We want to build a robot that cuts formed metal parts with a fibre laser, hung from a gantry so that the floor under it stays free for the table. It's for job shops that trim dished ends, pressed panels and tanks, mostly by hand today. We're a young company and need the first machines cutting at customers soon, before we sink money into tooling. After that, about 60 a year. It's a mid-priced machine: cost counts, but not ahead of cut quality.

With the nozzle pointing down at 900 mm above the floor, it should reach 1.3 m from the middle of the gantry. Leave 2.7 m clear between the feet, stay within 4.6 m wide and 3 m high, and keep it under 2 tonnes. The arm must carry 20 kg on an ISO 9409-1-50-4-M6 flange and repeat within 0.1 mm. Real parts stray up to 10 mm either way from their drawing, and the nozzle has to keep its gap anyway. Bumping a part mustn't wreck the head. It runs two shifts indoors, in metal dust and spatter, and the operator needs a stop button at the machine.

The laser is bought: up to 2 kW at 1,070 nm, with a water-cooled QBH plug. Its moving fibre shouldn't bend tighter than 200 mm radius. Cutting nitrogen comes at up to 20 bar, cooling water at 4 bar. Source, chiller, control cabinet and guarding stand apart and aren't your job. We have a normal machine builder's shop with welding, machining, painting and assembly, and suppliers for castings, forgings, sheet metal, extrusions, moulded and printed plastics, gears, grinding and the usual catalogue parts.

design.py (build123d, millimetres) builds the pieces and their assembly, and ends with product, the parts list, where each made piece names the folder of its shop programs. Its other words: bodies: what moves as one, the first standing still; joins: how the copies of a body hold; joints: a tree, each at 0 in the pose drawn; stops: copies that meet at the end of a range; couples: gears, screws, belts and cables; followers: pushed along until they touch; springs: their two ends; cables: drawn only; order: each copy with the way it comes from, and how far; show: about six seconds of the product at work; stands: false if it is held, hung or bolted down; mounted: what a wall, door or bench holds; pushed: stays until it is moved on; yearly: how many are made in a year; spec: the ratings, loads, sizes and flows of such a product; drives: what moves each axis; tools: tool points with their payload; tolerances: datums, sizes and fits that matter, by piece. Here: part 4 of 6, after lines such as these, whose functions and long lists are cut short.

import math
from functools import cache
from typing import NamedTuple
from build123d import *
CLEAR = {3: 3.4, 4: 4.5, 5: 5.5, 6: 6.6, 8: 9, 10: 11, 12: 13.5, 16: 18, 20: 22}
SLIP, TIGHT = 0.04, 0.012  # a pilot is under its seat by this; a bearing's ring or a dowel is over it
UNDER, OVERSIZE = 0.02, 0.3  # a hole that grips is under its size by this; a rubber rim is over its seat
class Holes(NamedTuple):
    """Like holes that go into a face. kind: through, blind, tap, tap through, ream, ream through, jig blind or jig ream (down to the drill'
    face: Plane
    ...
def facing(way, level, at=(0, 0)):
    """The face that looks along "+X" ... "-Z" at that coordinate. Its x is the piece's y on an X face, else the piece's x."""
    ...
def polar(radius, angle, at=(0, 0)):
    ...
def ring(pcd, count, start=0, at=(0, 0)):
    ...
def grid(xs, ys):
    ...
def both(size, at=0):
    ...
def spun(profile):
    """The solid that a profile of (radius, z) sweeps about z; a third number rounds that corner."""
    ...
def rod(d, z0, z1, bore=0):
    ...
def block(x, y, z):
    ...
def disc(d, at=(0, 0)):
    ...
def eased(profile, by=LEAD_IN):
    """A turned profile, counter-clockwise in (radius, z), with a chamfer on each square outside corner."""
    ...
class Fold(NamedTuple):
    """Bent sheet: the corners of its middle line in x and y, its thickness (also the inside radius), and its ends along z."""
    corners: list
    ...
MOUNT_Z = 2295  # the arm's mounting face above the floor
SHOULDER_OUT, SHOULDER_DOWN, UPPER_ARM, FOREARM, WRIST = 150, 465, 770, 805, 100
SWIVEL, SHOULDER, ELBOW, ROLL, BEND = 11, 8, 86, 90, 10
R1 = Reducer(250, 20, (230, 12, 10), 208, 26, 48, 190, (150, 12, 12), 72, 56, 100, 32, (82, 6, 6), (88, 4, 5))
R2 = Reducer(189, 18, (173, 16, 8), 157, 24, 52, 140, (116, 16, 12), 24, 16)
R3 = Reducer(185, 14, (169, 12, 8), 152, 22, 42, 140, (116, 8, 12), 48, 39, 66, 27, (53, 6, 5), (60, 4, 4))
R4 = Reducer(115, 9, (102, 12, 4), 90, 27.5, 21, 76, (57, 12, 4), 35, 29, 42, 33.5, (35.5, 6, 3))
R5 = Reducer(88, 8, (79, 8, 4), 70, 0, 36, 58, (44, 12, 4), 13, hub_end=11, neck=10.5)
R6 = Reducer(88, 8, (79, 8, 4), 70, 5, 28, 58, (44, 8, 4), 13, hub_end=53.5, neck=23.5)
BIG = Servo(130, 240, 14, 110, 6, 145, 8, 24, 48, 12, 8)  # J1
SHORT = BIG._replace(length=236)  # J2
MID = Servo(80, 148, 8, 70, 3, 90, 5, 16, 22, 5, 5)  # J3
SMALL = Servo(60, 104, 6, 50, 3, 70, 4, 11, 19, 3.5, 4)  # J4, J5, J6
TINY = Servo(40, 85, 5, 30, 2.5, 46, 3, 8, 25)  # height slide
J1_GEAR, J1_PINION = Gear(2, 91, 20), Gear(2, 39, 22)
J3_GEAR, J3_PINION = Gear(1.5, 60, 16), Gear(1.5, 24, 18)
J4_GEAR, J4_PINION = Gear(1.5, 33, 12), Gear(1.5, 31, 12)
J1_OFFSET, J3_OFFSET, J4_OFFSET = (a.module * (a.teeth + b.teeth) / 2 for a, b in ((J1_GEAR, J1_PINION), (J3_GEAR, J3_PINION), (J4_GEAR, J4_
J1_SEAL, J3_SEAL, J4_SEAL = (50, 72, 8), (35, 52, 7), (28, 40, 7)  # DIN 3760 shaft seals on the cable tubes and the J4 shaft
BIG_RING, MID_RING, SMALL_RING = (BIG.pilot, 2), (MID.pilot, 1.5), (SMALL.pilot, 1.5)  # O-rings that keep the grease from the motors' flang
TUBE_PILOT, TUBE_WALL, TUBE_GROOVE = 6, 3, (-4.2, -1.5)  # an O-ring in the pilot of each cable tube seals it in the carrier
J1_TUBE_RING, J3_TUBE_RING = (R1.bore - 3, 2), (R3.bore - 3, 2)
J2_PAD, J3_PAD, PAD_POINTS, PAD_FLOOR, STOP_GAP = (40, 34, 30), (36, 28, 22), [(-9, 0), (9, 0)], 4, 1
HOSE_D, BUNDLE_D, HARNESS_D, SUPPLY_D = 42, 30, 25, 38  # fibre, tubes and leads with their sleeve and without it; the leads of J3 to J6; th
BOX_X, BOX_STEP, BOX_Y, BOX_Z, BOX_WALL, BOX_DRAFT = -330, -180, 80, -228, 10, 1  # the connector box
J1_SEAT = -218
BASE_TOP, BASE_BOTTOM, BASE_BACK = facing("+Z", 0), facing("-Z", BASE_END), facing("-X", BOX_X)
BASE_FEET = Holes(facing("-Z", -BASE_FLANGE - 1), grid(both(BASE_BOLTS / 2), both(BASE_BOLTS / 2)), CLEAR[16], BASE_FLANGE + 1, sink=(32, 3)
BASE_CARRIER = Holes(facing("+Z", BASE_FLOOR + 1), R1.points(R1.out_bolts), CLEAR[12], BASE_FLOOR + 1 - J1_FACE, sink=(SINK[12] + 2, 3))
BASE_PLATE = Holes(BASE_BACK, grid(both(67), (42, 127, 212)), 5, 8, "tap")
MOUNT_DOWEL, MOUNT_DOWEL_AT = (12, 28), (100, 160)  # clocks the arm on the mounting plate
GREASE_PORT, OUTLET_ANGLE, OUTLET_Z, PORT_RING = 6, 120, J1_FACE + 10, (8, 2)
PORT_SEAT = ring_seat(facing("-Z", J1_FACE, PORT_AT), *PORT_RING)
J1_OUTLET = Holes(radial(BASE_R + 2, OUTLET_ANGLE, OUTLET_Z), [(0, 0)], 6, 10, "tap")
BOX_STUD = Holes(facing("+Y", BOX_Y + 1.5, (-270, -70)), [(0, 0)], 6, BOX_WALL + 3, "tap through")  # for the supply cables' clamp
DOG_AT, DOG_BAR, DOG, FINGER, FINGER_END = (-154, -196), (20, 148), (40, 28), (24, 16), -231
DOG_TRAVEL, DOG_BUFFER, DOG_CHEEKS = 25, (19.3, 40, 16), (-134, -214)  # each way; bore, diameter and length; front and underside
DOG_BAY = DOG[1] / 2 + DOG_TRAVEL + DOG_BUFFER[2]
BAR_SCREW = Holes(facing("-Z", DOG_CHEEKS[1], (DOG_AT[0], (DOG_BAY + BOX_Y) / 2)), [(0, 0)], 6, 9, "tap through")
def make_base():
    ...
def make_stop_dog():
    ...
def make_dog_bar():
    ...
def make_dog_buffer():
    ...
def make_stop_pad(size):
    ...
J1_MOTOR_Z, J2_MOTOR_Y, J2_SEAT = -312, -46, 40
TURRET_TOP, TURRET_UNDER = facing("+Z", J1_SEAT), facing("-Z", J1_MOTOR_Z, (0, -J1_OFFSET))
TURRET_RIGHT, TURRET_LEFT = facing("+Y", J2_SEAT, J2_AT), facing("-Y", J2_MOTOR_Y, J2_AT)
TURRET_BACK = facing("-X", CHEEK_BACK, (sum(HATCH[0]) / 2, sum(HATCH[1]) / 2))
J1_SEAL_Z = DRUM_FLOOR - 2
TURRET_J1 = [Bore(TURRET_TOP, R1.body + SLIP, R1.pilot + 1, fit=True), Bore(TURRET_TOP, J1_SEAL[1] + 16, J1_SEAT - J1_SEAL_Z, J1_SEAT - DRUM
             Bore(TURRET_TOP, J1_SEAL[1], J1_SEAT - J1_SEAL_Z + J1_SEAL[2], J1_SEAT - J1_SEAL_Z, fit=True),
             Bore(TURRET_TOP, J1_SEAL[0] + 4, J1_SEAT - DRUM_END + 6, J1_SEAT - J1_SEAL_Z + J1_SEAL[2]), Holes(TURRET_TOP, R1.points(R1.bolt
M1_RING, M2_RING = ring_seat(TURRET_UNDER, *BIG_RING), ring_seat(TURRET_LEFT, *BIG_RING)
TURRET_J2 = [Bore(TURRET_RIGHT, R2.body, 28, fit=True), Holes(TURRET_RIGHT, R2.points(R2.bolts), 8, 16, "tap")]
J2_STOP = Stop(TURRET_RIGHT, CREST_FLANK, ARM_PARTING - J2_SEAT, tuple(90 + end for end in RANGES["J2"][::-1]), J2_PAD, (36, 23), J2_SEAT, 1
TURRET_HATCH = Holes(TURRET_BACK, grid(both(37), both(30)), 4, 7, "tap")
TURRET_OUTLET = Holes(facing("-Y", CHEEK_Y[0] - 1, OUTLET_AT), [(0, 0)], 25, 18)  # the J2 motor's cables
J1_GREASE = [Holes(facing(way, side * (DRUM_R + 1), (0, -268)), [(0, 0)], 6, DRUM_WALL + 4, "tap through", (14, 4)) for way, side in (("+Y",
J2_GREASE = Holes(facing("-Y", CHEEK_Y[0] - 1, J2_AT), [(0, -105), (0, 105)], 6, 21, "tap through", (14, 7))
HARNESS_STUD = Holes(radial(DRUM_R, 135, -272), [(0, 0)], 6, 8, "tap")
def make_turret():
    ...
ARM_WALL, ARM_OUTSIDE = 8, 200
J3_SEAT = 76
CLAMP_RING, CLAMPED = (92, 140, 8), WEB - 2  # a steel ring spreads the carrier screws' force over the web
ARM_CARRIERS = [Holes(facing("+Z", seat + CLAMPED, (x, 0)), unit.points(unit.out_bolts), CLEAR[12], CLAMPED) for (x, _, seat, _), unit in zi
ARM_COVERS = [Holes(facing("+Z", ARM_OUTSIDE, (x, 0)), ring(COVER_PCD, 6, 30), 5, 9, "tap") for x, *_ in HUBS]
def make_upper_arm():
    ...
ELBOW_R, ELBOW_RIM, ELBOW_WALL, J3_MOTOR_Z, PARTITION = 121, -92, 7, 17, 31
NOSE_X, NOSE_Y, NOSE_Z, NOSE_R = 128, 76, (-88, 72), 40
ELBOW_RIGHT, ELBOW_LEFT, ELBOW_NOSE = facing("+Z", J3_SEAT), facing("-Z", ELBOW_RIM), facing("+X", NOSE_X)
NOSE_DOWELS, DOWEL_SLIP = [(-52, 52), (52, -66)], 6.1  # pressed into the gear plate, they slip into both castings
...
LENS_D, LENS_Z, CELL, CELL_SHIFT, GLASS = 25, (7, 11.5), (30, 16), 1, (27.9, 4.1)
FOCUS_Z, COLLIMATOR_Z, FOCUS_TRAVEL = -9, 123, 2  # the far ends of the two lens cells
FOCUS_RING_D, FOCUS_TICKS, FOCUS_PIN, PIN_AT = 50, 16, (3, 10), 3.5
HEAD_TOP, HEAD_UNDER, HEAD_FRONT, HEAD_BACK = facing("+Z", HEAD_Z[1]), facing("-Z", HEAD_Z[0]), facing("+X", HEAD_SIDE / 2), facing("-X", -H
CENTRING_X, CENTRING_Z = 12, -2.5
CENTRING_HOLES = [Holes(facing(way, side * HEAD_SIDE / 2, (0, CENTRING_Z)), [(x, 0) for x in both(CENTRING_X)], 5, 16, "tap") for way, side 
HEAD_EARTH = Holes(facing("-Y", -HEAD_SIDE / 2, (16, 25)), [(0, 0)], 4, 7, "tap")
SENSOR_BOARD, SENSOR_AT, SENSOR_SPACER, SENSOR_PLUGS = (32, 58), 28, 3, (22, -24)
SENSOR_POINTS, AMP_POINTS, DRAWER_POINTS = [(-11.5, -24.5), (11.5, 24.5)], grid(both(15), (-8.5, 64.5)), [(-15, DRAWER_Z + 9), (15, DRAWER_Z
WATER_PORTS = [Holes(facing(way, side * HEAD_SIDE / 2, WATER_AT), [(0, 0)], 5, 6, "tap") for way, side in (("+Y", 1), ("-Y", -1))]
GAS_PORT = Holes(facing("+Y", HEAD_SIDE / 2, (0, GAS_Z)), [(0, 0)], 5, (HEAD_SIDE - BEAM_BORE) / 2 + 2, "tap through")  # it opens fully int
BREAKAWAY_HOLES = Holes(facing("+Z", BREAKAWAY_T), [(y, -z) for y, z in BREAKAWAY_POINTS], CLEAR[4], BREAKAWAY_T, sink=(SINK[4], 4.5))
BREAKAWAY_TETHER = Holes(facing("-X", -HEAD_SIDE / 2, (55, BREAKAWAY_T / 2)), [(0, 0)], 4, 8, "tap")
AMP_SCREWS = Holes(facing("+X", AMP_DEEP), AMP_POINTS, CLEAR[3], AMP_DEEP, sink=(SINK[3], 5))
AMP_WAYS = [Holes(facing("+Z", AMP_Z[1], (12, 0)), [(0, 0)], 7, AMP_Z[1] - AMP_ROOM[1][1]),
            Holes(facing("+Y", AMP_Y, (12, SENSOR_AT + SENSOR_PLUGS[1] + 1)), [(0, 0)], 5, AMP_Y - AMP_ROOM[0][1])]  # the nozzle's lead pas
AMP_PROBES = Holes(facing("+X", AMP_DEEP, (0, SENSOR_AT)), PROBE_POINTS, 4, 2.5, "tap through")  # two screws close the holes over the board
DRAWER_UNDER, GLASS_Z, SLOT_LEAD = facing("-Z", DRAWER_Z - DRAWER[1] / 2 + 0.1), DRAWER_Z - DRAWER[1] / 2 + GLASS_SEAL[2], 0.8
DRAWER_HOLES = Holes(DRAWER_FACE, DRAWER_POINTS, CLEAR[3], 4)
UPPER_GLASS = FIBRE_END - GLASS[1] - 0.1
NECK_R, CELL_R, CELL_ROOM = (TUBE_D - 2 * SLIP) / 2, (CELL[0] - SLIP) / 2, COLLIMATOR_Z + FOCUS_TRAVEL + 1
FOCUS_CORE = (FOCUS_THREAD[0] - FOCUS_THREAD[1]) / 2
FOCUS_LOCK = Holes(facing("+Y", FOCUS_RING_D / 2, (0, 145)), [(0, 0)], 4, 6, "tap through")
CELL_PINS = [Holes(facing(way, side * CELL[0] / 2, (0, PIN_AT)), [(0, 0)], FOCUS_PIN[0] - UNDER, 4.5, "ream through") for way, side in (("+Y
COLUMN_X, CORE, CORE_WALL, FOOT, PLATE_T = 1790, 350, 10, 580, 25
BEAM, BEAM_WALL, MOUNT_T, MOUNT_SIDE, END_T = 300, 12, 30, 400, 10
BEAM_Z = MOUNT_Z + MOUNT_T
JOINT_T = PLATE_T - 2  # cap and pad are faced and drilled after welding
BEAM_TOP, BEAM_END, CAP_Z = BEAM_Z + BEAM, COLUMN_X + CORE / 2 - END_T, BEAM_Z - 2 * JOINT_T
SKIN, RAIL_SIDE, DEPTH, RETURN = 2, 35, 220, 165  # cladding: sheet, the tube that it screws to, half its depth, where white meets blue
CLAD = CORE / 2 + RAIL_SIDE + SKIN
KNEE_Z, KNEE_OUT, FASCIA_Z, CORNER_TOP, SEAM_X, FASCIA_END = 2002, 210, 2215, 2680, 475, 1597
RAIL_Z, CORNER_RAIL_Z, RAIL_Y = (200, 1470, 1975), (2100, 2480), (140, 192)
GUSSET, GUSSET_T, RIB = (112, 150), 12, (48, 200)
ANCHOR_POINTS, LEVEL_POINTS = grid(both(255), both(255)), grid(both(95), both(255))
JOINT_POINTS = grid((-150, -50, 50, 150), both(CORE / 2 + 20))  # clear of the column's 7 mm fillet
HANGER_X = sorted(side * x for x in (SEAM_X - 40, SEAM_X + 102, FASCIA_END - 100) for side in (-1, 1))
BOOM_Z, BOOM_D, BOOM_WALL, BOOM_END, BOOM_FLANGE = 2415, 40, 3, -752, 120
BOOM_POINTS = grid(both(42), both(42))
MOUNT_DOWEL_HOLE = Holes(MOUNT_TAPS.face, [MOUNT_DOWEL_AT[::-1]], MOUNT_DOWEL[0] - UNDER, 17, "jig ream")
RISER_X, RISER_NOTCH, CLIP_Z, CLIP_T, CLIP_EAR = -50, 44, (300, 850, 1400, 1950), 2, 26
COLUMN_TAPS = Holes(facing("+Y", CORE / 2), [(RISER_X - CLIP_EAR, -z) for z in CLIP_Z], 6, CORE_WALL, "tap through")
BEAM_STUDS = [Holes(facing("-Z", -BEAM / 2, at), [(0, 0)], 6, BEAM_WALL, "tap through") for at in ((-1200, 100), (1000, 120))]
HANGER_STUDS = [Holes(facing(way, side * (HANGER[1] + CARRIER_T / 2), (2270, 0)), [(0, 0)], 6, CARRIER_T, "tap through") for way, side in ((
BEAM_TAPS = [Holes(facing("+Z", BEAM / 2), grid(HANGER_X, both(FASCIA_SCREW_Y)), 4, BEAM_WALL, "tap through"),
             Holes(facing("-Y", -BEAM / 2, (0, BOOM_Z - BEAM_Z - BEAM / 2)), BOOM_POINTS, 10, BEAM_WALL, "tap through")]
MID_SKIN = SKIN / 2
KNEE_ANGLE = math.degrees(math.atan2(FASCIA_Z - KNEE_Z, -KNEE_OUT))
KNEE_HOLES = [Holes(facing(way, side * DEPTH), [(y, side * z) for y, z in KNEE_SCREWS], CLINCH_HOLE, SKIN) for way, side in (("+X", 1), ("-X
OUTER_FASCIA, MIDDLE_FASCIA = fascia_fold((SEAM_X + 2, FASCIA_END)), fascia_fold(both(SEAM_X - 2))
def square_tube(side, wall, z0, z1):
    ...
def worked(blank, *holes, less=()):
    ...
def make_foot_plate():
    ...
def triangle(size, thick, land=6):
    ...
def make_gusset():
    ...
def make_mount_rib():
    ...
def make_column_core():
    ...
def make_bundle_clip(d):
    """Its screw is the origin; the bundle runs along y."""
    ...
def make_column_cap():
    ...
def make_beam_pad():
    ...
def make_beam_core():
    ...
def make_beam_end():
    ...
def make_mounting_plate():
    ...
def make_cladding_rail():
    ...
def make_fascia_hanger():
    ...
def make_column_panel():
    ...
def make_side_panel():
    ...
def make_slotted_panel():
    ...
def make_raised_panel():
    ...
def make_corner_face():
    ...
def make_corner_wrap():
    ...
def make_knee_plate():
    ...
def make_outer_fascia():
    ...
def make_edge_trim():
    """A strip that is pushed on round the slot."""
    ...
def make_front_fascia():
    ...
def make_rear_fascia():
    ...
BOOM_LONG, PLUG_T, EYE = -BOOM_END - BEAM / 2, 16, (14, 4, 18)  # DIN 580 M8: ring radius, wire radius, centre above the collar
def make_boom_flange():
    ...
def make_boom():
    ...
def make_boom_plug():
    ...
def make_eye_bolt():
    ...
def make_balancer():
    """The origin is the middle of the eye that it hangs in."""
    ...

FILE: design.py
def make_cord_clamp():
    return spun(eased([(2.5, 0), (9, 0), (9, 20), (2.5, 20)], 1))


# button post (origin on the floor under it)
POST_AT, POST, POST_FOOT, POST_RIB, POST_T = (-1815, -470), 40, 260, (100, 70), 8
POST_ANCHORS, POST_WASHER, FOOT_BUSH = ring(210, 4, 45), (8.4, 16, 1.6), (10, 20)  # the bush grips the cable where it leaves the floor
BOX, BUTTON_BOX_Z = (250, 130, 104), 612
BUTTON_POINTS = grid((-78, 0, 78), (30, -30))
TRAY_TOP = BOX[2] - SKIN - MID_SKIN
TRAY_FOLD = Fold([(22 - BOX[0] / 2, TRAY_TOP), (MID_SKIN - BOX[0] / 2, TRAY_TOP), (MID_SKIN - BOX[0] / 2, MID_SKIN), (BOX[0] / 2 - MID_SKIN, MID_SKIN),
                  (BOX[0] / 2 - MID_SKIN, TRAY_TOP), (BOX[0] / 2 - 22, TRAY_TOP)], SKIN, both(BOX[1] / 2 - 2 * SKIN))
LID_FOLD = Fold([(MID_SKIN - BOX[1] / 2, 0), (MID_SKIN - BOX[1] / 2, BOX[2] - MID_SKIN), (BOX[1] / 2 - MID_SKIN, BOX[2] - MID_SKIN),
                 (BOX[1] / 2 - MID_SKIN, 0)], SKIN, both(BOX[0] / 2))
LID_POINTS = grid(both(BOX[0] / 2 - 14), both(45))
TRAY_HOLES = Holes(facing("+Y", BOX[2] - SKIN), LID_POINTS, CLINCH_HOLE, SKIN)
TRAY_ENTRY = Holes(facing("+Y", SKIN), [(0, 0)], 20, SKIN)


def make_post_foot():
    return plate(disc(POST_FOOT), POST_T, through([(0, 0)], FOOT_BUSH[1], POST_T), through(POST_ANCHORS, 10, POST_T))


def make_post_rib():
    return triangle(POST_RIB, POST_T)


def make_post():
    return square_tube(POST, 2, POST_T, BUTTON_BOX_Z)


def make_button_tray():
    return worked(TRAY_FOLD.solid(), TRAY_HOLES, TRAY_ENTRY)


def make_button_lid():
    top = facing("+Y", BOX[2])
    return worked(LID_FOLD.solid(), Holes(top, [(y, x) for x, y in BUTTON_POINTS], 22.3, SKIN), Holes(top, [(y, x) for x, y in LID_POINTS], CLEAR[4] + 0.5, SKIN))


BUTTON_D, BUTTON_NECK, BUTTON_DEEP = 22, 20, 50


def make_button(mushroom):
    """For a 22 mm panel hole; z = 0 is the panel's face."""
    head = [(11, 11), (11, 20), (20, 26), (20, 34), (14, 38), (0, 39)] if mushroom else [(11.5, 11), (11.25, 10.5), (0, 11)]
    return spun([(0, -BUTTON_NECK), (BUTTON_D / 2, -BUTTON_NECK), (BUTTON_D / 2, 0), (14.75, 0), (14.75, 9), (13.5, 11), *head])


def make_contact_block():
    with BuildPart() as contacts:
        add([rod(28, -BUTTON_NECK - 1, -SKIN, BUTTON_D), block(both(15), both(20), (-BUTTON_DEEP, -BUTTON_NECK - 1))])
    return contacts.part


# ---------------------------------------------------------------- where everything stands
FLIP, WORLD, STAND, ACROSS = Rot(180, 0, 0), Location(), Rot(90, 0, 0), Plane.YZ.location
BASE = Pos(0, 0, MOUNT_Z) * Rot(0, 0, -90)
TURRET = BASE * Rot(0, 0, SWIVEL)
UPPER = TURRET * Pos(SHOULDER_OUT, 0, -SHOULDER_DOWN) * Rot(-90, 0, 0) * Rot(0, 0, 90 - SHOULDER)
UPPER_END = UPPER * Pos(UPPER_ARM, 0, 0)
HOUSING = UPPER_END * Rot(0, 0, -ELBOW)
FORE = HOUSING * STAND
FORK = FORE * Pos(FOREARM, 0, 0) * Rot(-ROLL, 0, 0)
WRIST_BODY = FORK * Rot(0, -BEND, 0)
TOOL = WRIST_BODY * Pos(WRIST, 0, 0) * STAND
CUTTER = TOOL * Pos(HEAD_X, 0, 0)

J1_CASE, J1_OUT, J1_IN = TURRET * TURRET_TOP.location, BASE * Pos(0, 0, J1_SEAT), TURRET * Pos(0, 0, J1_SEAT) * Rot(0, 0, -90)
J2_CASE, J2_OUT = TURRET * TURRET_RIGHT.location, UPPER * Pos(0, 0, J2_SEAT)
J3_CASE, J3_OUT, J3_IN = HOUSING * Pos(0, 0, J3_SEAT), UPPER_END * Pos(0, 0, J3_SEAT), HOUSING * Pos(0, 0, J3_SEAT) * Rot(0, 0, 180)
J4_CASE, J4_AXIS = FORE * FOREARM_FRONT.location, HOUSING * Rot(0, 90, 0)
J5_CASE, J5_OUT = (link * Pos(0, PRONG_FLOOR + R5.flange, 0) * STAND for link in (FORK, WRIST_BODY))
J6_CASE, J6_IN = WRIST_BODY * WRIST_FRONT.location, WRIST_BODY * Rot(0, 90, 0) * Rot(0, 0, BEND + 180 / MITRE.teeth)
M1 = TURRET * Pos(0, -J1_OFFSET, J1_MOTOR_Z) * Rot(0, 0, 180)
M2 = TURRET * TURRET_LEFT.location * FLIP * Rot(0, 0, -90)
M3 = HOUSING * Pos(-J3_OFFSET, 0, J3_MOTOR_Z) * Rot(0, 0, 90)
M4 = J4_AXIS * Pos(J4_OFFSET, 0, NOSE_X) * Rot(0, 0, 180)
SIDE5, SIDE6 = FORK * Rot(-90, 0, 0), FORK * STAND  # z runs out along J5, to each belt
PLATE5, PLATE6 = SIDE5 * Pos(J5_MOTOR_X, 0, PRONG_FLOOR), SIDE6 * Pos(J6_MOTOR_X, 0, PRONG_FLOOR)
M5, M6 = PLATE5 * Rot(0, 0, -90), PLATE6 * Rot(0, 0, 180)
M7 = TOOL * BLOCK_TOP.location * FLIP * Rot(0, 0, 180)
ROTOR7 = M7 * Rot(0, 0, 180)
ROTOR1, ROTOR3, ROTOR4 = M1 * Rot(0, 0, 180 / J1_PINION.teeth - 90), M3 * Rot(0, 0, 180 / J3_PINION.teeth - 90), M4 * Rot(0, 0, 180 / J4_PINION.teeth)
GEAR1, GEAR3, HUB4 = J1_IN * Pos(0, 0, -R1.hub_end), J3_IN * Pos(0, 0, -R3.hub_end), J4_CASE * Pos(0, 0, -R4.hub_end)
TUBE1, TUBE3, IN_GROOVE = J1_OUT * Pos(0, 0, R1.out), J3_OUT * Pos(0, 0, R3.out), Pos(0, 0, sum(TUBE_GROOVE) / 2)
GEAR_PLATE_AT, TRUNNION, FLANGE = HOUSING * ELBOW_NOSE.location, WRIST_BODY * STAND, TOOL * ACROSS
GUIDE = GEAR_PLATE_AT * Pos(0, 0, -3)
CONNECTORS, HATCH_AT, ARM_SIDE = BASE * BASE_BACK.location, TURRET * TURRET_BACK.location, Pos(0, 0, ARM_OUTSIDE)
BACKUP_AT, SENSOR_FACE = CONNECTORS * Pos(*BOARD_AT, -SPACER) * FLIP, CUTTER * HEAD_FRONT.location * Pos(0, SENSOR_AT, 0)
BED, SCREW_AXIS, AMP = TOOL * Pos(SLIDE_FLOOR, 0, 0), TOOL * Pos(SCREW_X, 0, 0), CUTTER * Pos(HEAD_SIDE / 2, 0, 0)
BALL_NUT, BREAKAWAY = SCREW_AXIS * Pos(0, 0, CARRIAGE_Z[1]), CUTTER * HEAD_BACK.location
COLUMNS = [Pos(-COLUMN_X, 0, 0), Pos(COLUMN_X, 0, 0) * Rot(0, 0, 180)]  # x looks inward
SIDES = [column * Rot(0, 0, turn) for column in COLUMNS for turn in (0, 180)]  # left inner, left outer, right inner, right outer
CORNERS = [side * STAND for side in SIDES[1::2]]
KNEE = Plane((-CLAD, KNEE_Z, 0), (0, 0, 1), (*polar(1, KNEE_ANGLE), 0)).location
BEAM_AT, BOOM_AT = Pos(0, 0, BEAM_Z + BEAM / 2), Pos(0, -BEAM / 2, BOOM_Z) * STAND
EYE_AT = Pos(0, BOOM_END - 4 - EYE[2], BOOM_Z)
HOSE_TOP = Plane((-5, -690, 1455), (-6, -6, -1), (-1, -1, 12)).location  # where the balancer carries the hose
HOSE_CLAMP = TOOL * SLIDE_BED.location * Pos(*HOSE_STUD.points[0], -SLIDE_THICK - CLAMP_OUT) * Rot(0, 0, CLAMP_TILT) * FLIP
PORTAL_CLAMPS = [BEAM_AT * BEAM_STUDS[0].face.location * Pos(0, 0, CLAMP_OUT) * Rot(0, 0, 25),
                 Pos(HANGER_X[1], 0, 0) * ACROSS * HANGER_STUDS[0].face.location * Pos(0, 0, CLAMP_OUT) * Rot(0, 0, -90)]
SUPPLY_CLAMPS = [at * Pos(0, 0, CLAMP_OUT) for at in (
    BASE * BOX_STUD.face.location, Pos(HANGER_X[3], 0, 0) * ACROSS * HANGER_STUDS[1].face.location * Rot(0, 0, 90), BEAM_AT * BEAM_STUDS[1].face.location,
    Pos(HANGER_X[5], 0, 0) * ACROSS * HANGER_STUDS[1].face.location * Rot(0, 0, 90))]
SUPPLY_PLUGS = [CONNECTORS * Pos(*p, SOCKET_HIGH) * Rot(0, 0, turn) for p, turn in zip(SOCKET_POINTS, (-45, 0, 0))]
FEET = [Pos(x, 0, 0) for x in both(COLUMN_X)]
HARNESS_CLAMP = TURRET * HARNESS_STUD.face.location * Pos(0, 0, CLAMP_OUT)  # it keeps the harness above the upper arm's sweep
J2_RING, J3_RING = (UPPER * holes.face.location for holes in ARM_CARRIERS)
ELBOW_CLAMP = J3_RING * RING_STUD.face.location * Pos(*RING_STUD.points[0], CLAMP_OUT)
HATCH_GLAND_AT, SHOULDER_GLAND_AT = HATCH_AT * Pos(0, 0, COVER_T), UPPER * ARM_SIDE * Pos(0, 0, COVER_T)
OUTLET_GROMMET = TURRET * TURRET_OUTLET.face.location * Pos(0, 0, -OUTLET_WALL - 1)
CELLS = [CUTTER * Pos(0, 0, FOCUS_Z), CUTTER * Pos(0, 0, COLLIMATOR_Z) * FLIP]
BAR_AT, COUPLER_AT = BASE * Pos(DOG_AT[0], 0, DOG_AT[1]) * Rot(-90, 0, 0), HOUSING * ELBOW_COUPLER.face.location
HOME_SWITCH = TOOL * HOME_HOLE.face.location * Pos(0, 0, BLOCK[0] / 2 + HOME_GAP - SLIDE_Y)
POST_BASE = Pos(*POST_AT, 0)
BUTTON_BOX = POST_BASE * Pos(0, 0, BUTTON_BOX_Z)


def spots(frame, points, z=0, turn=WORLD):
    return [frame * Pos(x, y, z) * turn for x, y in points]


def seats(frame, holes, lift=0):
    """Where heads bear in these holes, or on a piece of that thickness over them."""
    return spots(frame * holes.face.location, holes.points, lift - holes.sink[1])


def bedded(frame, seat):
    """Where the O-ring of that seat lies."""
    return frame * seat.face.location * Pos(0, 0, -seat.depth / 2)


def ribs(frame, turns, reach, z, thick):
    return [frame * Rot(0, 0, turn) * Pos(reach, thick / 2, z) * STAND for turn in turns]


def set_screw(frame, z, shaft, length):
    return frame * Pos(shaft / 2 - FLAT + length, 0, z) * Rot(0, 90, 0)


PULLEY_LIFT = Pos(0, 0, PULLEY_Y - PRONG_FLOOR)
# The ends of the wrist's shafts: J4, J5 and J6 motor; J5 input, cross shaft at its pulley and at its gear, J6 input
WRIST_ENDS = [*[rotor * Pos(0, 0, SMALL.reach) for rotor in (ROTOR4, M5, M6)], SIDE5 * Pos(0, 0, CROSS_SHAFT_ENDS[1]),
              *[SIDE6 * end.face.location for end in CROSS_SHAFT_TAPS[::-1]], J6_IN * Pos(0, 0, J6_SEAT - R6.hub_end) * FLIP]
AT = {  # the pieces of which there are several
    "Foot plate": FEET, "Column core": FEET,
    "Gusset": ribs(COLUMNS[0], (-90, 90, 0), CORE / 2, PLATE_T, GUSSET_T) + ribs(COLUMNS[1], (-90, 90), CORE / 2, PLATE_T, GUSSET_T),
    "Column cap": [c * Pos(0, 0, CAP_Z) for c in COLUMNS], "Beam pad": [c * Pos(0, 0, CAP_Z + JOINT_T) for c in COLUMNS],
    "Cladding rail": [side * Pos((CORE + RAIL_SIDE) / 2, 0, z)
                      for side, z in [(s, z) for s in SIDES for z in RAIL_Z] + [(s, z) for z in CORNER_RAIL_Z for s in SIDES[1::2]]],
    "Beam end": [BEAM_AT * Rot(0, 0, turn) * Pos(BEAM_END, 0, 0) * ACROSS for turn in (180, 0)],
    "Mount rib": [at for x in both(120) for at in ribs(Pos(x, 0, 0), (-90, 90), BEAM / 2, BEAM_Z, GUSSET_T)],
    "Fascia hanger": [Pos(x, 0, 0) * ACROSS for x in HANGER_X],
    "Anchor stud": [at for c in COLUMNS for at in spots(c, ANCHOR_POINTS)],
    "Anchor washer": [at for c in COLUMNS for at in spots(c, ANCHOR_POINTS, PLATE_T)],
    "Anchor nut": [at for c in COLUMNS for at in spots(c, ANCHOR_POINTS, PLATE_T + 3)],
    "Column panel": [Pos(x, 0, 0) * Rot(0, 0, turn) for turn in (0, 180) for x in both(COLUMN_X)],
    "Side panel": [side * Pos(CLAD - SKIN, 0, 0) * ACROSS for side in SIDES[1:]],
    "Outer fascia": [Rot(0, 0, turn) * Pos(x, 0, 0) * ACROSS for turn in (0, 180) for x in (0, -sum(OUTER_FASCIA.z))],
    "Corner wrap": CORNERS, "Corner face": [c * Pos(0, 0, z) for c in CORNERS for z in (DEPTH, -DEPTH - SKIN)], "Knee plate": [c * KNEE for c in CORNERS],
    "Post stud": spots(POST_BASE, POST_ANCHORS), "Post washer": spots(POST_BASE, POST_ANCHORS, POST_T), "Post nut": spots(POST_BASE, POST_ANCHORS, POST_T + POST_WASHER[2]),
    "Post rib": ribs(POST_BASE, (0, 90, 180, 270), POST / 2, POST_T, POST_T),
    "Push button": spots(BUTTON_BOX, BUTTON_POINTS[1:], BOX[2]), "Contact block": spots(BUTTON_BOX, BUTTON_POINTS, BOX[2]),
    "Supply clip": seats(FEET[1], COLUMN_TAPS), "Supply clamp": SUPPLY_CLAMPS, "Supply plug": SUPPLY_PLUGS,
    "Bundle clip": seats(FEET[0], COLUMN_TAPS), "Hose clamp": [HOSE_CLAMP, *PORTAL_CLAMPS],
    "Power socket": spots(CONNECTORS, SOCKET_POINTS[:2]), "Panel socket": spots(CONNECTORS, SOCKET_POINTS[2:]),
    "Socket nut": spots(CONNECTORS, SOCKET_POINTS, CONNECTOR_T), "Backup spacer": spots(BACKUP_AT, BACKUP_POINTS, -SPACER),
    "Dog buffer": [BAR_AT * Pos(0, 0, z) for z in (-DOG_BAY, DOG_BAY - DOG_BUFFER[2])], "Power plug": [m * Pos(POWER_AT) for m in (M1, M2)],

    "Liner mouth": [J4_AXIS * Pos(0, 0, LINER_ENDS[0]) * FLIP, J4_AXIS * Pos(0, 0, LINER_ENDS[1])],
    "J1 tube mouth": [TUBE1 * Pos(0, 0, TUBE_FLANGE), TUBE1 * Pos(0, 0, -J1_TUBE_LONG) * FLIP],
    "J3 tube mouth": [TUBE3 * Pos(0, 0, TUBE_FLANGE), TUBE3 * Pos(0, 0, -J3_TUBE_LONG) * FLIP],
    "Harness clamp": [HARNESS_CLAMP, ELBOW_CLAMP], "Motor key": [ROTOR1, M2],
    "Grease nipple": seats(TURRET, J1_GREASE[0]) + seats(TURRET, J2_GREASE)[:1] + seats(HOUSING, J3_GREASE[0]) + seats(GEAR_PLATE_AT, J4_GREASE[0]),
    "Motor O-ring": [bedded(TURRET, M1_RING), bedded(TURRET, M2_RING)],
    "Lens cell": CELLS, "Retaining ring": CELLS,
    "Focus pin": [at for holes in CELL_PINS for at in seats(CELLS[1], holes, FOCUS_CORE - 0.2 - FOCUS_PIN[1] - CELL[0] / 2)],
    "Clinch nut": [at * FLIP for frame, holes in [(c * KNEE, side) for c in CORNERS for side in KNEE_HOLES] + [(BUTTON_BOX * STAND, TRAY_HOLES)]
                   for at in seats(frame, holes, -SKIN)],
    "J2 stop pad": [TURRET * holes.face.location for holes in J2_STOP.holes()], "J3 stop pad": [HOUSING * holes.face.location for holes in J3_STOP.holes()],
    "Forearm dowel": spots(GEAR_PLATE_AT, NOSE_DOWELS, -7.5),
    "Wrist motor stator": [M4, M5, M6], "Wrist motor cap": [M4, M5, M6], "Wrist motor rotor": [ROTOR4, M5, M6], "Motor plate": [PLATE5, PLATE6],
    "Motor pulley": [M5 * PULLEY_LIFT, M6 * PULLEY_LIFT], "Joint pulley": [side * Pos(0, 0, PULLEY_Y) for side in (SIDE5, SIDE6)],
    "Wrist motor key": [ROTOR4, M5, M6], "Wrist shaft key": WRIST_ENDS[3:], "Wrist end washer": [end * Pos(0, 0, END_GAP) for end in WRIST_ENDS],
    "Mitre shim": [axis * Pos(0, 0, MITRE_BACK - MITRE_SHIM) for axis in (J6_IN, SIDE6)],
    "Mitre gear": [J6_IN, SIDE6], "Wrist cover": [FORK * side.location for side in FORK_SIDES],
    "Cross bearing inner": [TRUNNION * Pos(0, 0, z) for z in (MITRE_BACK, TRUNNION_END - CROSS_BEARING[2])],
    "Screw bearing inner": [SCREW_AXIS * Pos(0, 0, z) for z in (LOWER_RACE, UPPER_RACE)],
    "Slide buffer": [SCREW_AXIS * Pos(0, 0, z) for z in (STOP_POST_Z[1], SLIDE_Z[1] + BUFFER_SUNK - SLIDE_BUFFER[2])],
    "Switch nut": seats(TOOL, HOME_HOLE) + seats(TOOL, HOME_HOLE, -HOME_HOLE.depth - HOME_NUT[1]), "Slide dowel": seats(TOOL, ADAPTER_HOLES[3], -9),
    "Seat dowel": seats(TOOL, CARRIAGE_FRONT_CUTS[1], -6), "Seat ball": spots(TOOL * SEAT_FACE.location, BALL_POINTS, BALL_D / 2 - BALL_SUNK),
    "Breakaway switch": seats(TOOL, SEAT_HOLES[2]), "Tether eye": [seats(TOOL, SEAT_TETHER)[0] * Rot(0, 0, -90), *seats(BREAKAWAY, BREAKAWAY_TETHER)],
    "Magnet": [TOOL * seat.face.location * Pos(*seat.at, -seat.depth) for seat in MAGNET_SEATS], "Sensor spacer": spots(SENSOR_FACE, SENSOR_POINTS),
    "Cover glass": [CUTTER * Pos(0, 0, z) for z in (GLASS_Z, UPPER_GLASS)],
    "Lead grommet": seats(AMP, AMP_WAYS[0], -AMP_WAYS[0].depth), "Coax grommet": seats(AMP, AMP_WAYS[1], -AMP_WAYS[1].depth),
    "Earth lug": [at * Rot(0, 0, 90) for at in seats(CONNECTORS, PLATE_EARTH)] + [at * Rot(0, 0, 180) for at in seats(TOOL, MOTOR_BLOCK_EARTH)]
      + [at * Rot(0, 0, 90) for at in seats(CUTTER, HEAD_EARTH)],
    "Push-in elbow": [CUTTER * port.face.location * Rot(0, 0, turn) for port, turn in zip((*WATER_PORTS, GAS_PORT), (-90, 90, -90))],
}
AT["Cross bearing outer"], AT["Screw bearing outer"] = AT["Cross bearing inner"], AT["Screw bearing inner"]
AT["Cover gasket"] = [at * Pos(0, 0, (GASKET_ROOM - GASKET_T) / 2) for at in AT["Wrist cover"]]
CAP, DOMED, HEX, GRUB, POINTED = "ISO4762", "ISO7380", "ISO4017", "ISO4026", "ISO4027"
# The carrier screws are class 12.9 (M12 at 129 N m, M4 at 4 N m) and the case and mount screws 10.9, on degreased faces;
# in cast aluminium they engage 1.75 diameters or more.
SCREWS = {  # standard, thread, length, and where each head bears; those of arm and tool go in with thread lock
    "Levelling screw": (HEX, 16, 50, [at for c in COLUMNS for at in spots(c, LEVEL_POINTS, 50)]),
    "Beam screw": (CAP, 20, 45, [at for c in COLUMNS for at in spots(c, JOINT_POINTS, BEAM_Z)]),
    "Boom screw": (CAP, 10, 20, spots(BOOM_AT, BOOM_POINTS, END_T)),
    "Panel screw": (DOMED, 4, 8, [at for k, side in enumerate(SIDES) for y, z in grid([*both(RAIL_Y[0]), *both(RAIL_Y[1])], RAIL_Z)
                                   for at in spots(side * ACROSS, [(y, z)], CLAD + SKIN * (k == 1 and z > RAIL_Z[0] and abs(y) < RETURN))]),
    "Corner screw": (DOMED, 4, 8, [at for side in SIDES[1::2] for at in spots(side * ACROSS, grid(both(RAIL_Y[0]), CORNER_RAIL_Z), CLAD)]),
    "Fascia screw": (DOMED, 4, 8, seats(BEAM_AT, BEAM_TAPS[0], SKIN) + spots(WORLD, BEAM_TAPS[0].points, FASCIA_Z, FLIP)),
    "Knee screw": (DOMED, 4, 8, [at for c in CORNERS for holes in KNEE_HOLES for at in seats(c * KNEE, holes, SKIN)]),
    "Lid screw": (DOMED, 4, 8, spots(BUTTON_BOX, LID_POINTS, BOX[2])),
    "Clip screw": (CAP, 6, 12, [at for foot in FEET for at in seats(foot, COLUMN_TAPS, CLIP_T)]),
    "Mount screw": (CAP, 16, 55, seats(BASE, BASE_FEET)),
    "Dog bar screw": (GRUB, 6, 8, seats(BASE, BAR_SCREW, -SLIP)),
    "Stop pad screw": (DOMED, 4, 10, [at for pad in AT["J2 stop pad"] + AT["J3 stop pad"] for at in spots(pad, PAD_POINTS, PAD_FLOOR)]),
    "Connector plate screw": (CAP, 5, 12, seats(BASE, BASE_PLATE, CONNECTOR_T)),
    "Backup board screw": (CAP, 3, 12, spots(BACKUP_AT, BACKUP_POINTS, BOARD_T)),
    "J1 carrier screw": (CAP, 12, 40, seats(BASE, BASE_CARRIER)),
    "J1 tube screw": (CAP, 5, 12, seats(TUBE1, J1_TUBE_HOLES)),
    "J1 case screw": (CAP, 10, 35, seats(TURRET, TURRET_J1[-1], R1.flange)),
    "J1 gear screw": (CAP, 6, 20, seats(GEAR1, J1_GEAR_HOLES)),
    "J1 pinion screw with thread lock": (CAP, 8, 20, [ROTOR1 * Pos(0, 0, BIG.reach + 0.5 + END_WASHER[BIG.key][1])]),
    "J1 motor screw": (CAP, 8, 25, spots(M1, BIG.points(), -BIG.flange, FLIP)),
    "Hatch screw with thread lock": (DOMED, 4, 8, seats(TURRET, TURRET_HATCH, COVER_T)),
    "J2 case screw": (CAP, 8, 30, seats(TURRET, TURRET_J2[1], R2.flange)),
    "J2 gear screw": (CAP, 8, 90, [M2 * Pos(0, 0, J2_INPUT_END - 9)]),
    "J2 motor screw": (CAP, 8, 25, spots(M2, BIG.points(), -BIG.flange, FLIP)),
    "Plug screw": (GRUB, 6, 6, seats(TURRET, J1_GREASE[1]) + seats(TURRET, J2_GREASE)[1:] + seats(HOUSING, J3_GREASE[1]) + seats(BASE, J1_OUTLET, -1.5)
                   + seats(GEAR_PLATE_AT, J4_GREASE[1]) + seats(HOUSING, DOME_PLUGS)[1:] + [at for port in WRIST_GREASE for at in seats(WRIST_BODY, port, -0.5)]),
    "J2 carrier screw": (CAP, 12, 45, seats(UPPER, ARM_CARRIERS[0], CLAMP_RING[2])),
    "J3 carrier screw": (CAP, 12, 45, seats(UPPER, ARM_CARRIERS[1], CLAMP_RING[2])),
    "Arm cover screw": (DOMED, 5, 10, [at for taps in ARM_COVERS for at in seats(UPPER, taps, COVER_T)]),
    "J3 tube screw": (CAP, 4, 12, seats(TUBE3, J3_TUBE_HOLES)),
    "J3 case screw": (CAP, 8, 35, seats(HOUSING, ELBOW_J3[3], R3.flange)),
    "J3 gear screw": (CAP, 5, 16, seats(GEAR3, J3_GEAR_HOLES)),
    "J3 pinion screw with thread lock": (CAP, 5, 12, [ROTOR3 * Pos(0, 0, MID.reach + 0.5 + END_WASHER[MID.key][1])]),
    "J3 motor screw": (CAP, 5, 16, spots(M3, MID.points(), -MID.flange, FLIP)),
    "Dome screw": (CAP, 5, 16, seats(HOUSING, DOME_SCREWS)),
    "Purge screw": (CAP, 6, 6, seats(HOUSING, DOME_PLUGS)[:1]),
    "Coupler screw": (CAP, 4, 8, seats(HOUSING, ELBOW_COUPLER, 2)),
    "Forearm screw": (CAP, 8, 45, seats(FORE, FOREARM_SCREWS)),
    "Guide screw": (CAP, 4, 10, spots(GUIDE, GUIDE_POINTS, 0, FLIP)),
    "J4 motor screw": (CAP, 4, 16, spots(M4, SMALL.points(), -SMALL.flange, FLIP)),
    "J4 hub screw": (CAP, 3, 16, seats(HUB4, SHAFT_HUB_HOLES)),
    "J4 case screw": (CAP, 4, 16, seats(FORE, FOREARM_J4[1], R4.flange)),
    "J4 carrier screw": (CAP, 4, 20, spots(J4_CASE, FORK_CARRIER.points, R4.out + FORK_WEB)),
    "J5 motor screw": (CAP, 4, 10, spots(M5, SMALL.points(), -SMALL.flange, FLIP)),
    "J6 motor screw": (CAP, 4, 10, spots(M6, SMALL.points(), -SMALL.flange, FLIP)),
    "Motor plate screw": (CAP, 4, 10, [at for frame in AT["Motor plate"] for at in spots(frame, MOTOR_PLATE_POINTS, MOTOR_PLATE_T)]),
    "Wrist end screw with thread lock": (DOMED, END_TAP[0], 10, [at * Pos(0, 0, END_WASHER[SMALL.key][1]) for at in AT["Wrist end washer"]]),
    "J5 case screw": (CAP, 4, 12, spots(J5_CASE, R5.points(R5.bolts), 4, FLIP)),
    "J5 carrier screw": (CAP, 4, 12, seats(WRIST_BODY, WRIST_CARRIER)),
    "Trunnion screw": (CAP, 3, 8, seats(TRUNNION, TRUNNION_HOLES)),
    "Bearing cap screw": (CAP, 4, 12, seats(SIDE6, BEARING_CAP_HOLES)),
    "Wrist cover screw": (CAP, 3, 8, [at for cover in AT["Wrist cover"] for at in spots(cover, FORK_COVER_POINTS, WRIST_COVER_T - 2)]),
    "J6 case screw": (CAP, 4, 16, seats(WRIST_BODY, WRIST_J6[-1], R6.flange)),
    "Flange screw": (CAP, 4, 10, seats(FLANGE, TOOL_FLANGE_HOLES[0])),
    "Adapter screw": (CAP, 6, 16, seats(TOOL, ADAPTER_HOLES[0])),
    "Slide screw": (CAP, 5, 16, seats(TOOL, SLIDE_HOLES[0])),
    "Stop post screw": (DOMED, 6, 16, seats(TOOL, STOP_POST_HOLE)),
    "Rail screw": (CAP, 3, 10, seats(TOOL, SLIDE_HOLES[1], RAIL[1] - 4.5)),
    "Motor block screw": (CAP, 4, 16, seats(TOOL, MOTOR_BLOCK_BACK, SLIDE_THICK)),
    "Coupling screw": (GRUB, 3, 5, [set_screw(SCREW_AXIS, z, shaft, 5) for shaft, z in zip((6, TINY.shaft), COUPLING_SCREWS)]),
    "Slide motor screw": (CAP, 3, 10, spots(M7, TINY.points(), -TINY.flange, FLIP)),
    "Slide cover screw": (DOMED, 3, 6, seats(TOOL, SLIDE_HOLES[-1], SLIDE_COVER_T)),
    "Carriage screw": (CAP, 3, 10, seats(TOOL, CARRIAGE_FRONT_CUTS[0])),
    "Ball nut screw": (CAP, 3, 16, spots(BALL_NUT, NUT_POINTS, NUT_FLANGE)),
    "Seat screw": (CAP, 4, 12, seats(TOOL, SEAT_HOLES[0])),
    "Switch screw": (DOMED, 3, 6, seats(TOOL, SEAT_HOLES[2], SWITCH[2] - SWITCH_SINK)),
    "Tether screw": (CAP, 4, 8, [at * Pos(0, 0, LUG_T) for at in AT["Tether eye"]]),
    "Breakaway screw": (CAP, 4, 10, seats(BREAKAWAY, BREAKAWAY_HOLES)),
    "Centring screw": (POINTED, 5, 12, [at for holes in CENTRING_HOLES for at in seats(CUTTER, holes, CELL_R * math.sqrt(2) - CENTRING_X + 12.5 - HEAD_SIDE / 2)]),
    "Focus lock screw": (GRUB, 4, 5, seats(CUTTER, FOCUS_LOCK, -SLIP)),
    "Probe screw": (DOMED, 4, 6, seats(AMP, AMP_PROBES)),
    "Drawer screw": (CAP, 3, 10, seats(CUTTER, DRAWER_HOLES)),
    "Sensor board screw": (CAP, 3, 10, spots(SENSOR_FACE, SENSOR_POINTS, SENSOR_SPACER + BOARD_T)),
    "Earth screw": (CAP, 4, 6, [at * Pos(0, 0, LUG_T) for at in AT["Earth lug"]]),
    "Amplifier screw": (CAP, 3, 20, seats(AMP, AMP_SCREWS)),
}
AT.update({name: row[3] for name, row in SCREWS.items()})


def placed(name, piece=None):
    """All copies of a piece, or of a screw."""
    piece = make_screw(*SCREWS[name][:3]) if piece is None else piece
    return [at * piece for at in AT[name]]


if __name__ == "__main__":
    assembly = Compound(children=[
        *placed("Foot plate", make_foot_plate()),  # Foot plate
        *placed("Column core", make_column_core()),  # Column core
        *placed("Gusset", make_gusset()),  # Gusset
        *placed("Column cap", make_column_cap()),  # Column cap
        *placed("Cladding rail", make_cladding_rail()),  # Cladding rail
        *placed("Beam pad", make_beam_pad()),  # Beam pad
        BEAM_AT * make_beam_core(),  # Beam core-1
        *placed("Beam end", make_beam_end()),  # Beam end
        Pos(0, 0, MOUNT_Z) * make_mounting_plate(),  # Mounting plate-1
        seats(Pos(0, 0, MOUNT_Z), MOUNT_DOWEL_HOLE, -16)[0] * make_dowel(*MOUNT_DOWEL),  # Mount dowel-1
        *placed("Mount rib", make_mount_rib()),  # Mount rib
        *placed("Fascia hanger", make_fascia_hanger()),  # Fascia hanger
        *placed("Anchor stud", make_ring(0, 20, 65)),  # Anchor stud
        *placed("Anchor washer", make_ring(21, 37, 3)),  # Anchor washer
        *placed("Anchor nut", make_nut(20, 30, 18)),  # Anchor nut
        *placed("Column panel", make_column_panel()),  # Column panel
        *placed("Side panel", make_side_panel()),  # Side panel
        SIDES[0] * Pos(CLAD - SKIN, 0, 0) * ACROSS * make_slotted_panel(),  # Slotted panel-1
        SIDES[1] * Pos(CLAD, 0, 0) * STAND * make_raised_panel(),  # Raised panel-1
        *placed("Outer fascia", make_outer_fascia()),  # Outer fascia
        ACROSS * make_front_fascia(),  # Front fascia-1
        Pos(0, 0, FASCIA_Z) * make_edge_trim(),  # Edge trim-1
        *placed("Bundle clip", make_bundle_clip(BUNDLE_D)),  # Bundle clip

        *placed("Supply clip", make_bundle_clip(SUPPLY_D)),  # Supply clip
        *placed("Supply clamp", make_hose_clamp(SUPPLY_D)),  # Supply clamp
        Rot(0, 0, 180) * ACROSS * make_rear_fascia(),  # Rear fascia-1
        *placed("Corner wrap", make_corner_wrap()),  # Corner wrap
        *placed("Corner face", make_corner_face()),  # Corner face
        *placed("Knee plate", make_knee_plate()),  # Knee plate
        *placed("Clinch nut", make_clinch_nut()),  # Clinch nut
        BOOM_AT * make_boom_flange(),  # Boom flange-1
        BOOM_AT * make_boom(),  # Boom-1
        BOOM_AT * Pos(0, 0, BOOM_LONG) * make_boom_plug(),  # Boom plug-1
        BOOM_AT * Pos(0, 0, BOOM_LONG + 4) * make_eye_bolt(),  # Eye bolt-1
        EYE_AT * make_balancer(),  # Balancer-1
        HOSE_TOP * Pos(0, -1, 110) * make_cord_clamp(),  # Cord clamp-1
        POST_BASE * make_post_foot(),  # Post foot-1
        POST_BASE * make_post(),  # Post-1
        *placed("Post rib", make_post_rib()),  # Post rib
        POST_BASE * make_ring(FOOT_BUSH[0], FOOT_BUSH[1] + OVERSIZE, POST_T),  # Foot bush-1
        *placed("Post stud", make_ring(0, 8, 22)),  # Post stud
        *placed("Post washer", make_ring(*POST_WASHER)),  # Post washer
        *placed("Post nut", make_nut(8, 13, 6.8)),  # Post nut
        BUTTON_BOX * STAND * make_button_tray(),  # Button tray-1
        BUTTON_BOX * make_grommet(10, TRAY_ENTRY.d, SKIN),  # Cord grip-1
        BUTTON_BOX * ACROSS * make_button_lid(),  # Button lid-1
        AT["Contact block"][0] * make_button(True),  # Stop button-1
        *placed("Push button", make_button(False)),  # Push button
        *placed("Contact block", make_contact_block()),  # Contact block

        BASE * make_base(),  # Base-1
        BAR_AT * Pos(0, 0, BOX_Y - 2 - DOG_BAR[1]) * make_dog_bar(),  # Dog bar-1
        BASE * make_stop_dog(),  # Stop dog-1
        bedded(BASE, PORT_SEAT) * make_o_ring(*PORT_RING),  # Port O-ring-1
        *placed("Dog buffer", make_dog_buffer()),  # Dog buffer
        CONNECTORS * make_connector_plate(),  # Connector plate-1
        *placed("Power socket", make_panel_socket(4)),  # Power socket
        *placed("Panel socket", make_panel_socket(3)),  # Panel socket
        *placed("Socket nut", make_nut(SOCKET_D, 41, 5)),  # Socket nut
        *placed("Supply plug", make_supply_plug()),  # Supply plug
        *placed("Backup spacer", make_ring(3.2, 6, SPACER)),  # Backup spacer
        BACKUP_AT * make_backup_board(),  # Backup board-1
        *placed("Earth lug", make_earth_lug()),  # Earth lug
        TUBE1 * make_j1_cable_tube(),  # J1 cable tube-1
        TUBE1 * IN_GROOVE * make_o_ring(*J1_TUBE_RING),  # J1 tube O-ring-1
        *placed("J1 tube mouth", make_tube_mouth(J1_SEAL[0])),  # J1 tube mouth
        J1_OUT * make_reducer_output(R1),  # J1 reducer carrier-1
        J1_CASE * make_reducer_case(R1),  # J1 reducer case-1
        J1_IN * make_reducer_input(R1),  # J1 reducer input-1
        J1_CASE * Pos(0, 0, -6) * make_o_ring(R1.body - 5, 3),  # J1 O-ring-1
        GEAR1 * make_j1_centre_gear(),  # J1 centre gear-1
        TURRET * make_turret(),  # Turret-1
        TURRET * Pos(0, 0, J1_SEAL_Z - J1_SEAL[2]) * make_shaft_seal(*J1_SEAL),  # J1 seal-1
        M1 * make_motor_stator(BIG),  # J1 motor stator-1
        M1 * make_motor_cap(BIG),  # J1 motor cap-1
        M1 * make_motor_socket(),  # J1 motor socket-1
        *placed("Power plug", make_power_plug()),  # Power plug
        ROTOR1 * make_motor_rotor(BIG),  # J1 motor rotor-1
        *placed("Motor key", make_key(BIG)),  # Motor key
        ROTOR1 * make_j1_pinion(),  # J1 pinion-1
        ROTOR1 * Pos(0, 0, BIG.reach + 0.5) * make_ring(8.4, *END_WASHER[BIG.key]),  # J1 end washer-1
        HATCH_AT * make_hatch_plate(),  # Hatch plate-1
        HATCH_GLAND_AT * make_gland(HATCH_GLAND),  # Hatch gland-1
        HATCH_AT * FLIP * make_nut(HATCH_GLAND.thread, HATCH_GLAND.across, GLAND_NUT),  # Hatch gland nut-1
        *placed("Harness clamp", make_hose_clamp(HARNESS_D)),  # Harness clamp
        OUTLET_GROMMET * make_outlet_grommet(),  # Outlet grommet-1
        *placed("Grease nipple", make_grease_nipple()),  # Grease nipple
        *placed("Motor O-ring", make_o_ring(*BIG_RING)),  # Motor O-ring
        *placed("J2 stop pad", make_stop_pad(J2_PAD)),  # J2 stop pad

        J2_CASE * make_reducer_case(R2),  # J2 reducer case-1
        J2_OUT * make_reducer_output(R2),  # J2 reducer carrier-1
        J2_OUT * Pos(0, 0, R2.out - 6) * make_sealing_cap(R2.bore, 6),  # Carrier plug-1
        M2 * make_j2_input_gear(),  # J2 reducer input-1
        J2_CASE * Pos(0, 0, -6) * make_o_ring(R2.body - 5, 3),  # J2 O-ring-1
        M2 * make_motor_stator(SHORT),  # J2 motor stator-1
        M2 * make_motor_cap(SHORT),  # J2 motor cap-1
        M2 * make_motor_socket(),  # J2 motor socket-1
        M2 * make_motor_rotor(SHORT),  # J2 motor rotor-1
        UPPER * make_upper_arm(),  # Upper arm-1
        J2_RING * make_j2_clamp_ring(),  # J2 clamp ring-1
        J3_RING * make_j3_clamp_ring(),  # J3 clamp ring-1
        UPPER * ARM_SIDE * make_shoulder_cover(),  # Shoulder cover-1
        SHOULDER_GLAND_AT * make_gland(SHOULDER_GLAND),  # Shoulder gland-1
        UPPER * ARM_SIDE * FLIP * make_nut(SHOULDER_GLAND.thread, SHOULDER_GLAND.across, GLAND_NUT),  # Shoulder gland nut-1
        UPPER_END * ARM_SIDE * make_elbow_hub_cover(),  # Elbow hub cover-1

        TUBE3 * make_j3_cable_tube(),  # J3 cable tube-1
        TUBE3 * IN_GROOVE * make_o_ring(*J3_TUBE_RING),  # J3 tube O-ring-1
        *placed("J3 tube mouth", make_tube_mouth(J3_SEAL[0])),  # J3 tube mouth
        J3_OUT * make_reducer_output(R3),  # J3 reducer carrier-1
        J3_CASE * make_reducer_case(R3),  # J3 reducer case-1
        J3_IN * make_reducer_input(R3),  # J3 reducer input-1
        J3_CASE * Pos(0, 0, -6) * make_o_ring(R3.body - 5, 3),  # J3 O-ring-1
        GEAR3 * make_j3_centre_gear(),  # J3 centre gear-1
        HOUSING * make_elbow_housing(),  # Elbow housing-1
        *placed("J3 stop pad", make_stop_pad(J3_PAD)),  # J3 stop pad
        HOUSING * Pos(0, 0, PARTITION - J3_SEAL[2]) * make_shaft_seal(*J3_SEAL),  # J3 seal-1
        bedded(HOUSING, M3_RING) * make_o_ring(*MID_RING),  # J3 motor O-ring-1
        M3 * make_motor_stator(MID),  # J3 motor stator-1
        M3 * make_motor_cap(MID),  # J3 motor cap-1
        ROTOR3 * make_motor_rotor(MID),  # J3 motor rotor-1
        ROTOR3 * make_key(MID),  # J3 key-1
        ROTOR3 * make_j3_pinion(),  # J3 pinion-1
        ROTOR3 * Pos(0, 0, MID.reach + 0.5) * make_ring(5.3, *END_WASHER[MID.key]),  # J3 end washer-1
        COUPLER_AT * make_wrist_coupler(),  # Wrist coupler-1
        HOUSING * make_dome(),  # Dome-1

        GEAR_PLATE_AT * make_gear_plate(),  # Gear plate-1
        *placed("Forearm dowel", make_dowel(6, 28)),  # Forearm dowel
        GUIDE * make_liner_guide(),  # Liner guide-1
        *placed("Wrist motor stator", make_motor_stator(SMALL)),  # Wrist motor stator
        *placed("Wrist motor cap", make_motor_cap(SMALL)),  # Wrist motor cap
        *placed("Wrist motor rotor", make_motor_rotor(SMALL)),  # Wrist motor rotor
        *placed("Wrist motor key", make_key(SMALL)),  # Wrist motor key
        *placed("Wrist shaft key", make_end_key()),  # Wrist shaft key
        *placed("Wrist end washer", make_ring(4.3, *END_WASHER[SMALL.key])),  # Wrist end washer
        ROTOR4 * make_j4_pinion(),  # J4 pinion-1
        J4_AXIS * make_j4_gear(),  # J4 gear-1
        J4_AXIS * make_j4_shaft(),  # J4 shaft-1
        J4_AXIS * Pos(0, 0, FOREARM_ROOT - J4_BEARING[2]) * make_race(*J4_BEARING, True),  # J4 bearing inner-1
        J4_AXIS * Pos(0, 0, FOREARM_ROOT - J4_BEARING[2]) * make_race(*J4_BEARING, False),  # J4 bearing outer-1
        HUB4 * make_j4_shaft_hub(),  # J4 shaft hub-1
        FORE * make_forearm(),  # Forearm-1
        FORE * FOREARM_BACK.location * Pos(0, 0, -SEAL_DEPTH) * make_shaft_seal(*J4_SEAL),  # J4 seal-1
        bedded(GEAR_PLATE_AT, M4_RING) * make_o_ring(*SMALL_RING),  # J4 motor O-ring-1
        J4_CASE * make_reducer_case(R4),  # J4 reducer case-1
        J4_CASE * make_reducer_input(R4),  # J4 reducer input-1
        J4_CASE * make_reducer_output(R4),  # J4 reducer carrier-1

        FORK * make_wrist_fork(),  # Wrist fork-1
        J4_CASE * Pos(0, 0, R4.out + FORK_WEB) * make_liner_bush(),  # Liner bush-1
        J4_AXIS * make_cable_liner(),  # Cable liner-1
        *placed("Liner mouth", make_liner_mouth()),  # Liner mouth
        FORK * Pos(THROAT - 8, 0, 0) * ACROSS * make_ring(0, ACCESS + 1.6, 7),  # Access plug-1
        *placed("Motor plate", make_motor_plate()),  # Motor plate
        *placed("Motor pulley", make_pulley(SMALL.shaft, SMALL.key, True)),  # Motor pulley
        *placed("Joint pulley", make_pulley(END_D, END_KEY[0], False)),  # Joint pulley
        PLATE5 * PULLEY_LIFT * make_belt(-J5_MOTOR_X),  # J5 belt-1
        PLATE6 * PULLEY_LIFT * make_belt(-J6_MOTOR_X),  # J6 belt-1
        J5_CASE * make_reducer_case(R5),  # J5 reducer case-1
        J5_CASE * make_reducer_input(R5),  # J5 reducer input-1
        J5_OUT * make_reducer_output(R5),  # J5 reducer carrier-1
        *placed("Cover gasket", make_cover_gasket()),  # Cover gasket
        *placed("Wrist cover", make_wrist_cover()),  # Wrist cover
        SIDE6 * make_bearing_cap(),  # Bearing cap-1
        SIDE6 * Pos(0, 0, TRUNNION_END - PRONG_BEARING[2]) * make_race(*PRONG_BEARING, False),  # Prong bearing outer-1
        SIDE6 * Pos(0, 0, TRUNNION_END - PRONG_BEARING[2]) * make_race(*PRONG_BEARING, True),  # Prong bearing inner-1
        WRIST_BODY * make_wrist_body(),  # Wrist body-1
        TRUNNION * make_trunnion(),  # Trunnion-1
        *placed("Cross bearing outer", make_race(*CROSS_BEARING, False)),  # Cross bearing outer
        *placed("Cross bearing inner", make_race(*CROSS_BEARING, True)),  # Cross bearing inner
        SIDE6 * make_cross_shaft(),  # Cross shaft-1
        TRUNNION * Pos(0, 0, MITRE_BACK + CROSS_BEARING[2]) * make_ring(END_D + 0.1, SHOULDER_D, CROSS_SPACER),  # Cross spacer-1
        *placed("Mitre shim", make_ring(END_D + 0.1, SHOULDER_D, MITRE_SHIM)),  # Mitre shim
        J6_IN * Pos(0, 0, MITRE_BACK) * make_race(*J6_BEARING, True),  # J6 bearing inner-1
        J6_IN * Pos(0, 0, MITRE_BACK) * make_race(*J6_BEARING, False),  # J6 bearing outer-1
        *placed("Mitre gear", make_mitre_gear()),  # Mitre gear
        J6_CASE * make_reducer_case(R6),  # J6 reducer case-1
        J6_IN * Pos(0, 0, J6_SEAT) * make_reducer_input(R6),  # J6 reducer input-1
        J6_CASE * make_reducer_output(R6),  # J6 reducer carrier-1
        FLANGE * make_tool_flange(),  # Tool flange-1

        FLANGE * Pos(0, FLANGE_PCD / 2, -7) * make_dowel(6, 20),  # Flange dowel-1
        TOOL * make_adapter(),  # Adapter-1
        *placed("Slide dowel", make_dowel(5, 16)),  # Slide dowel
        TOOL * make_slide_body(),  # Slide body-1
        SCREW_AXIS * make_stop_post(),  # Stop post-1
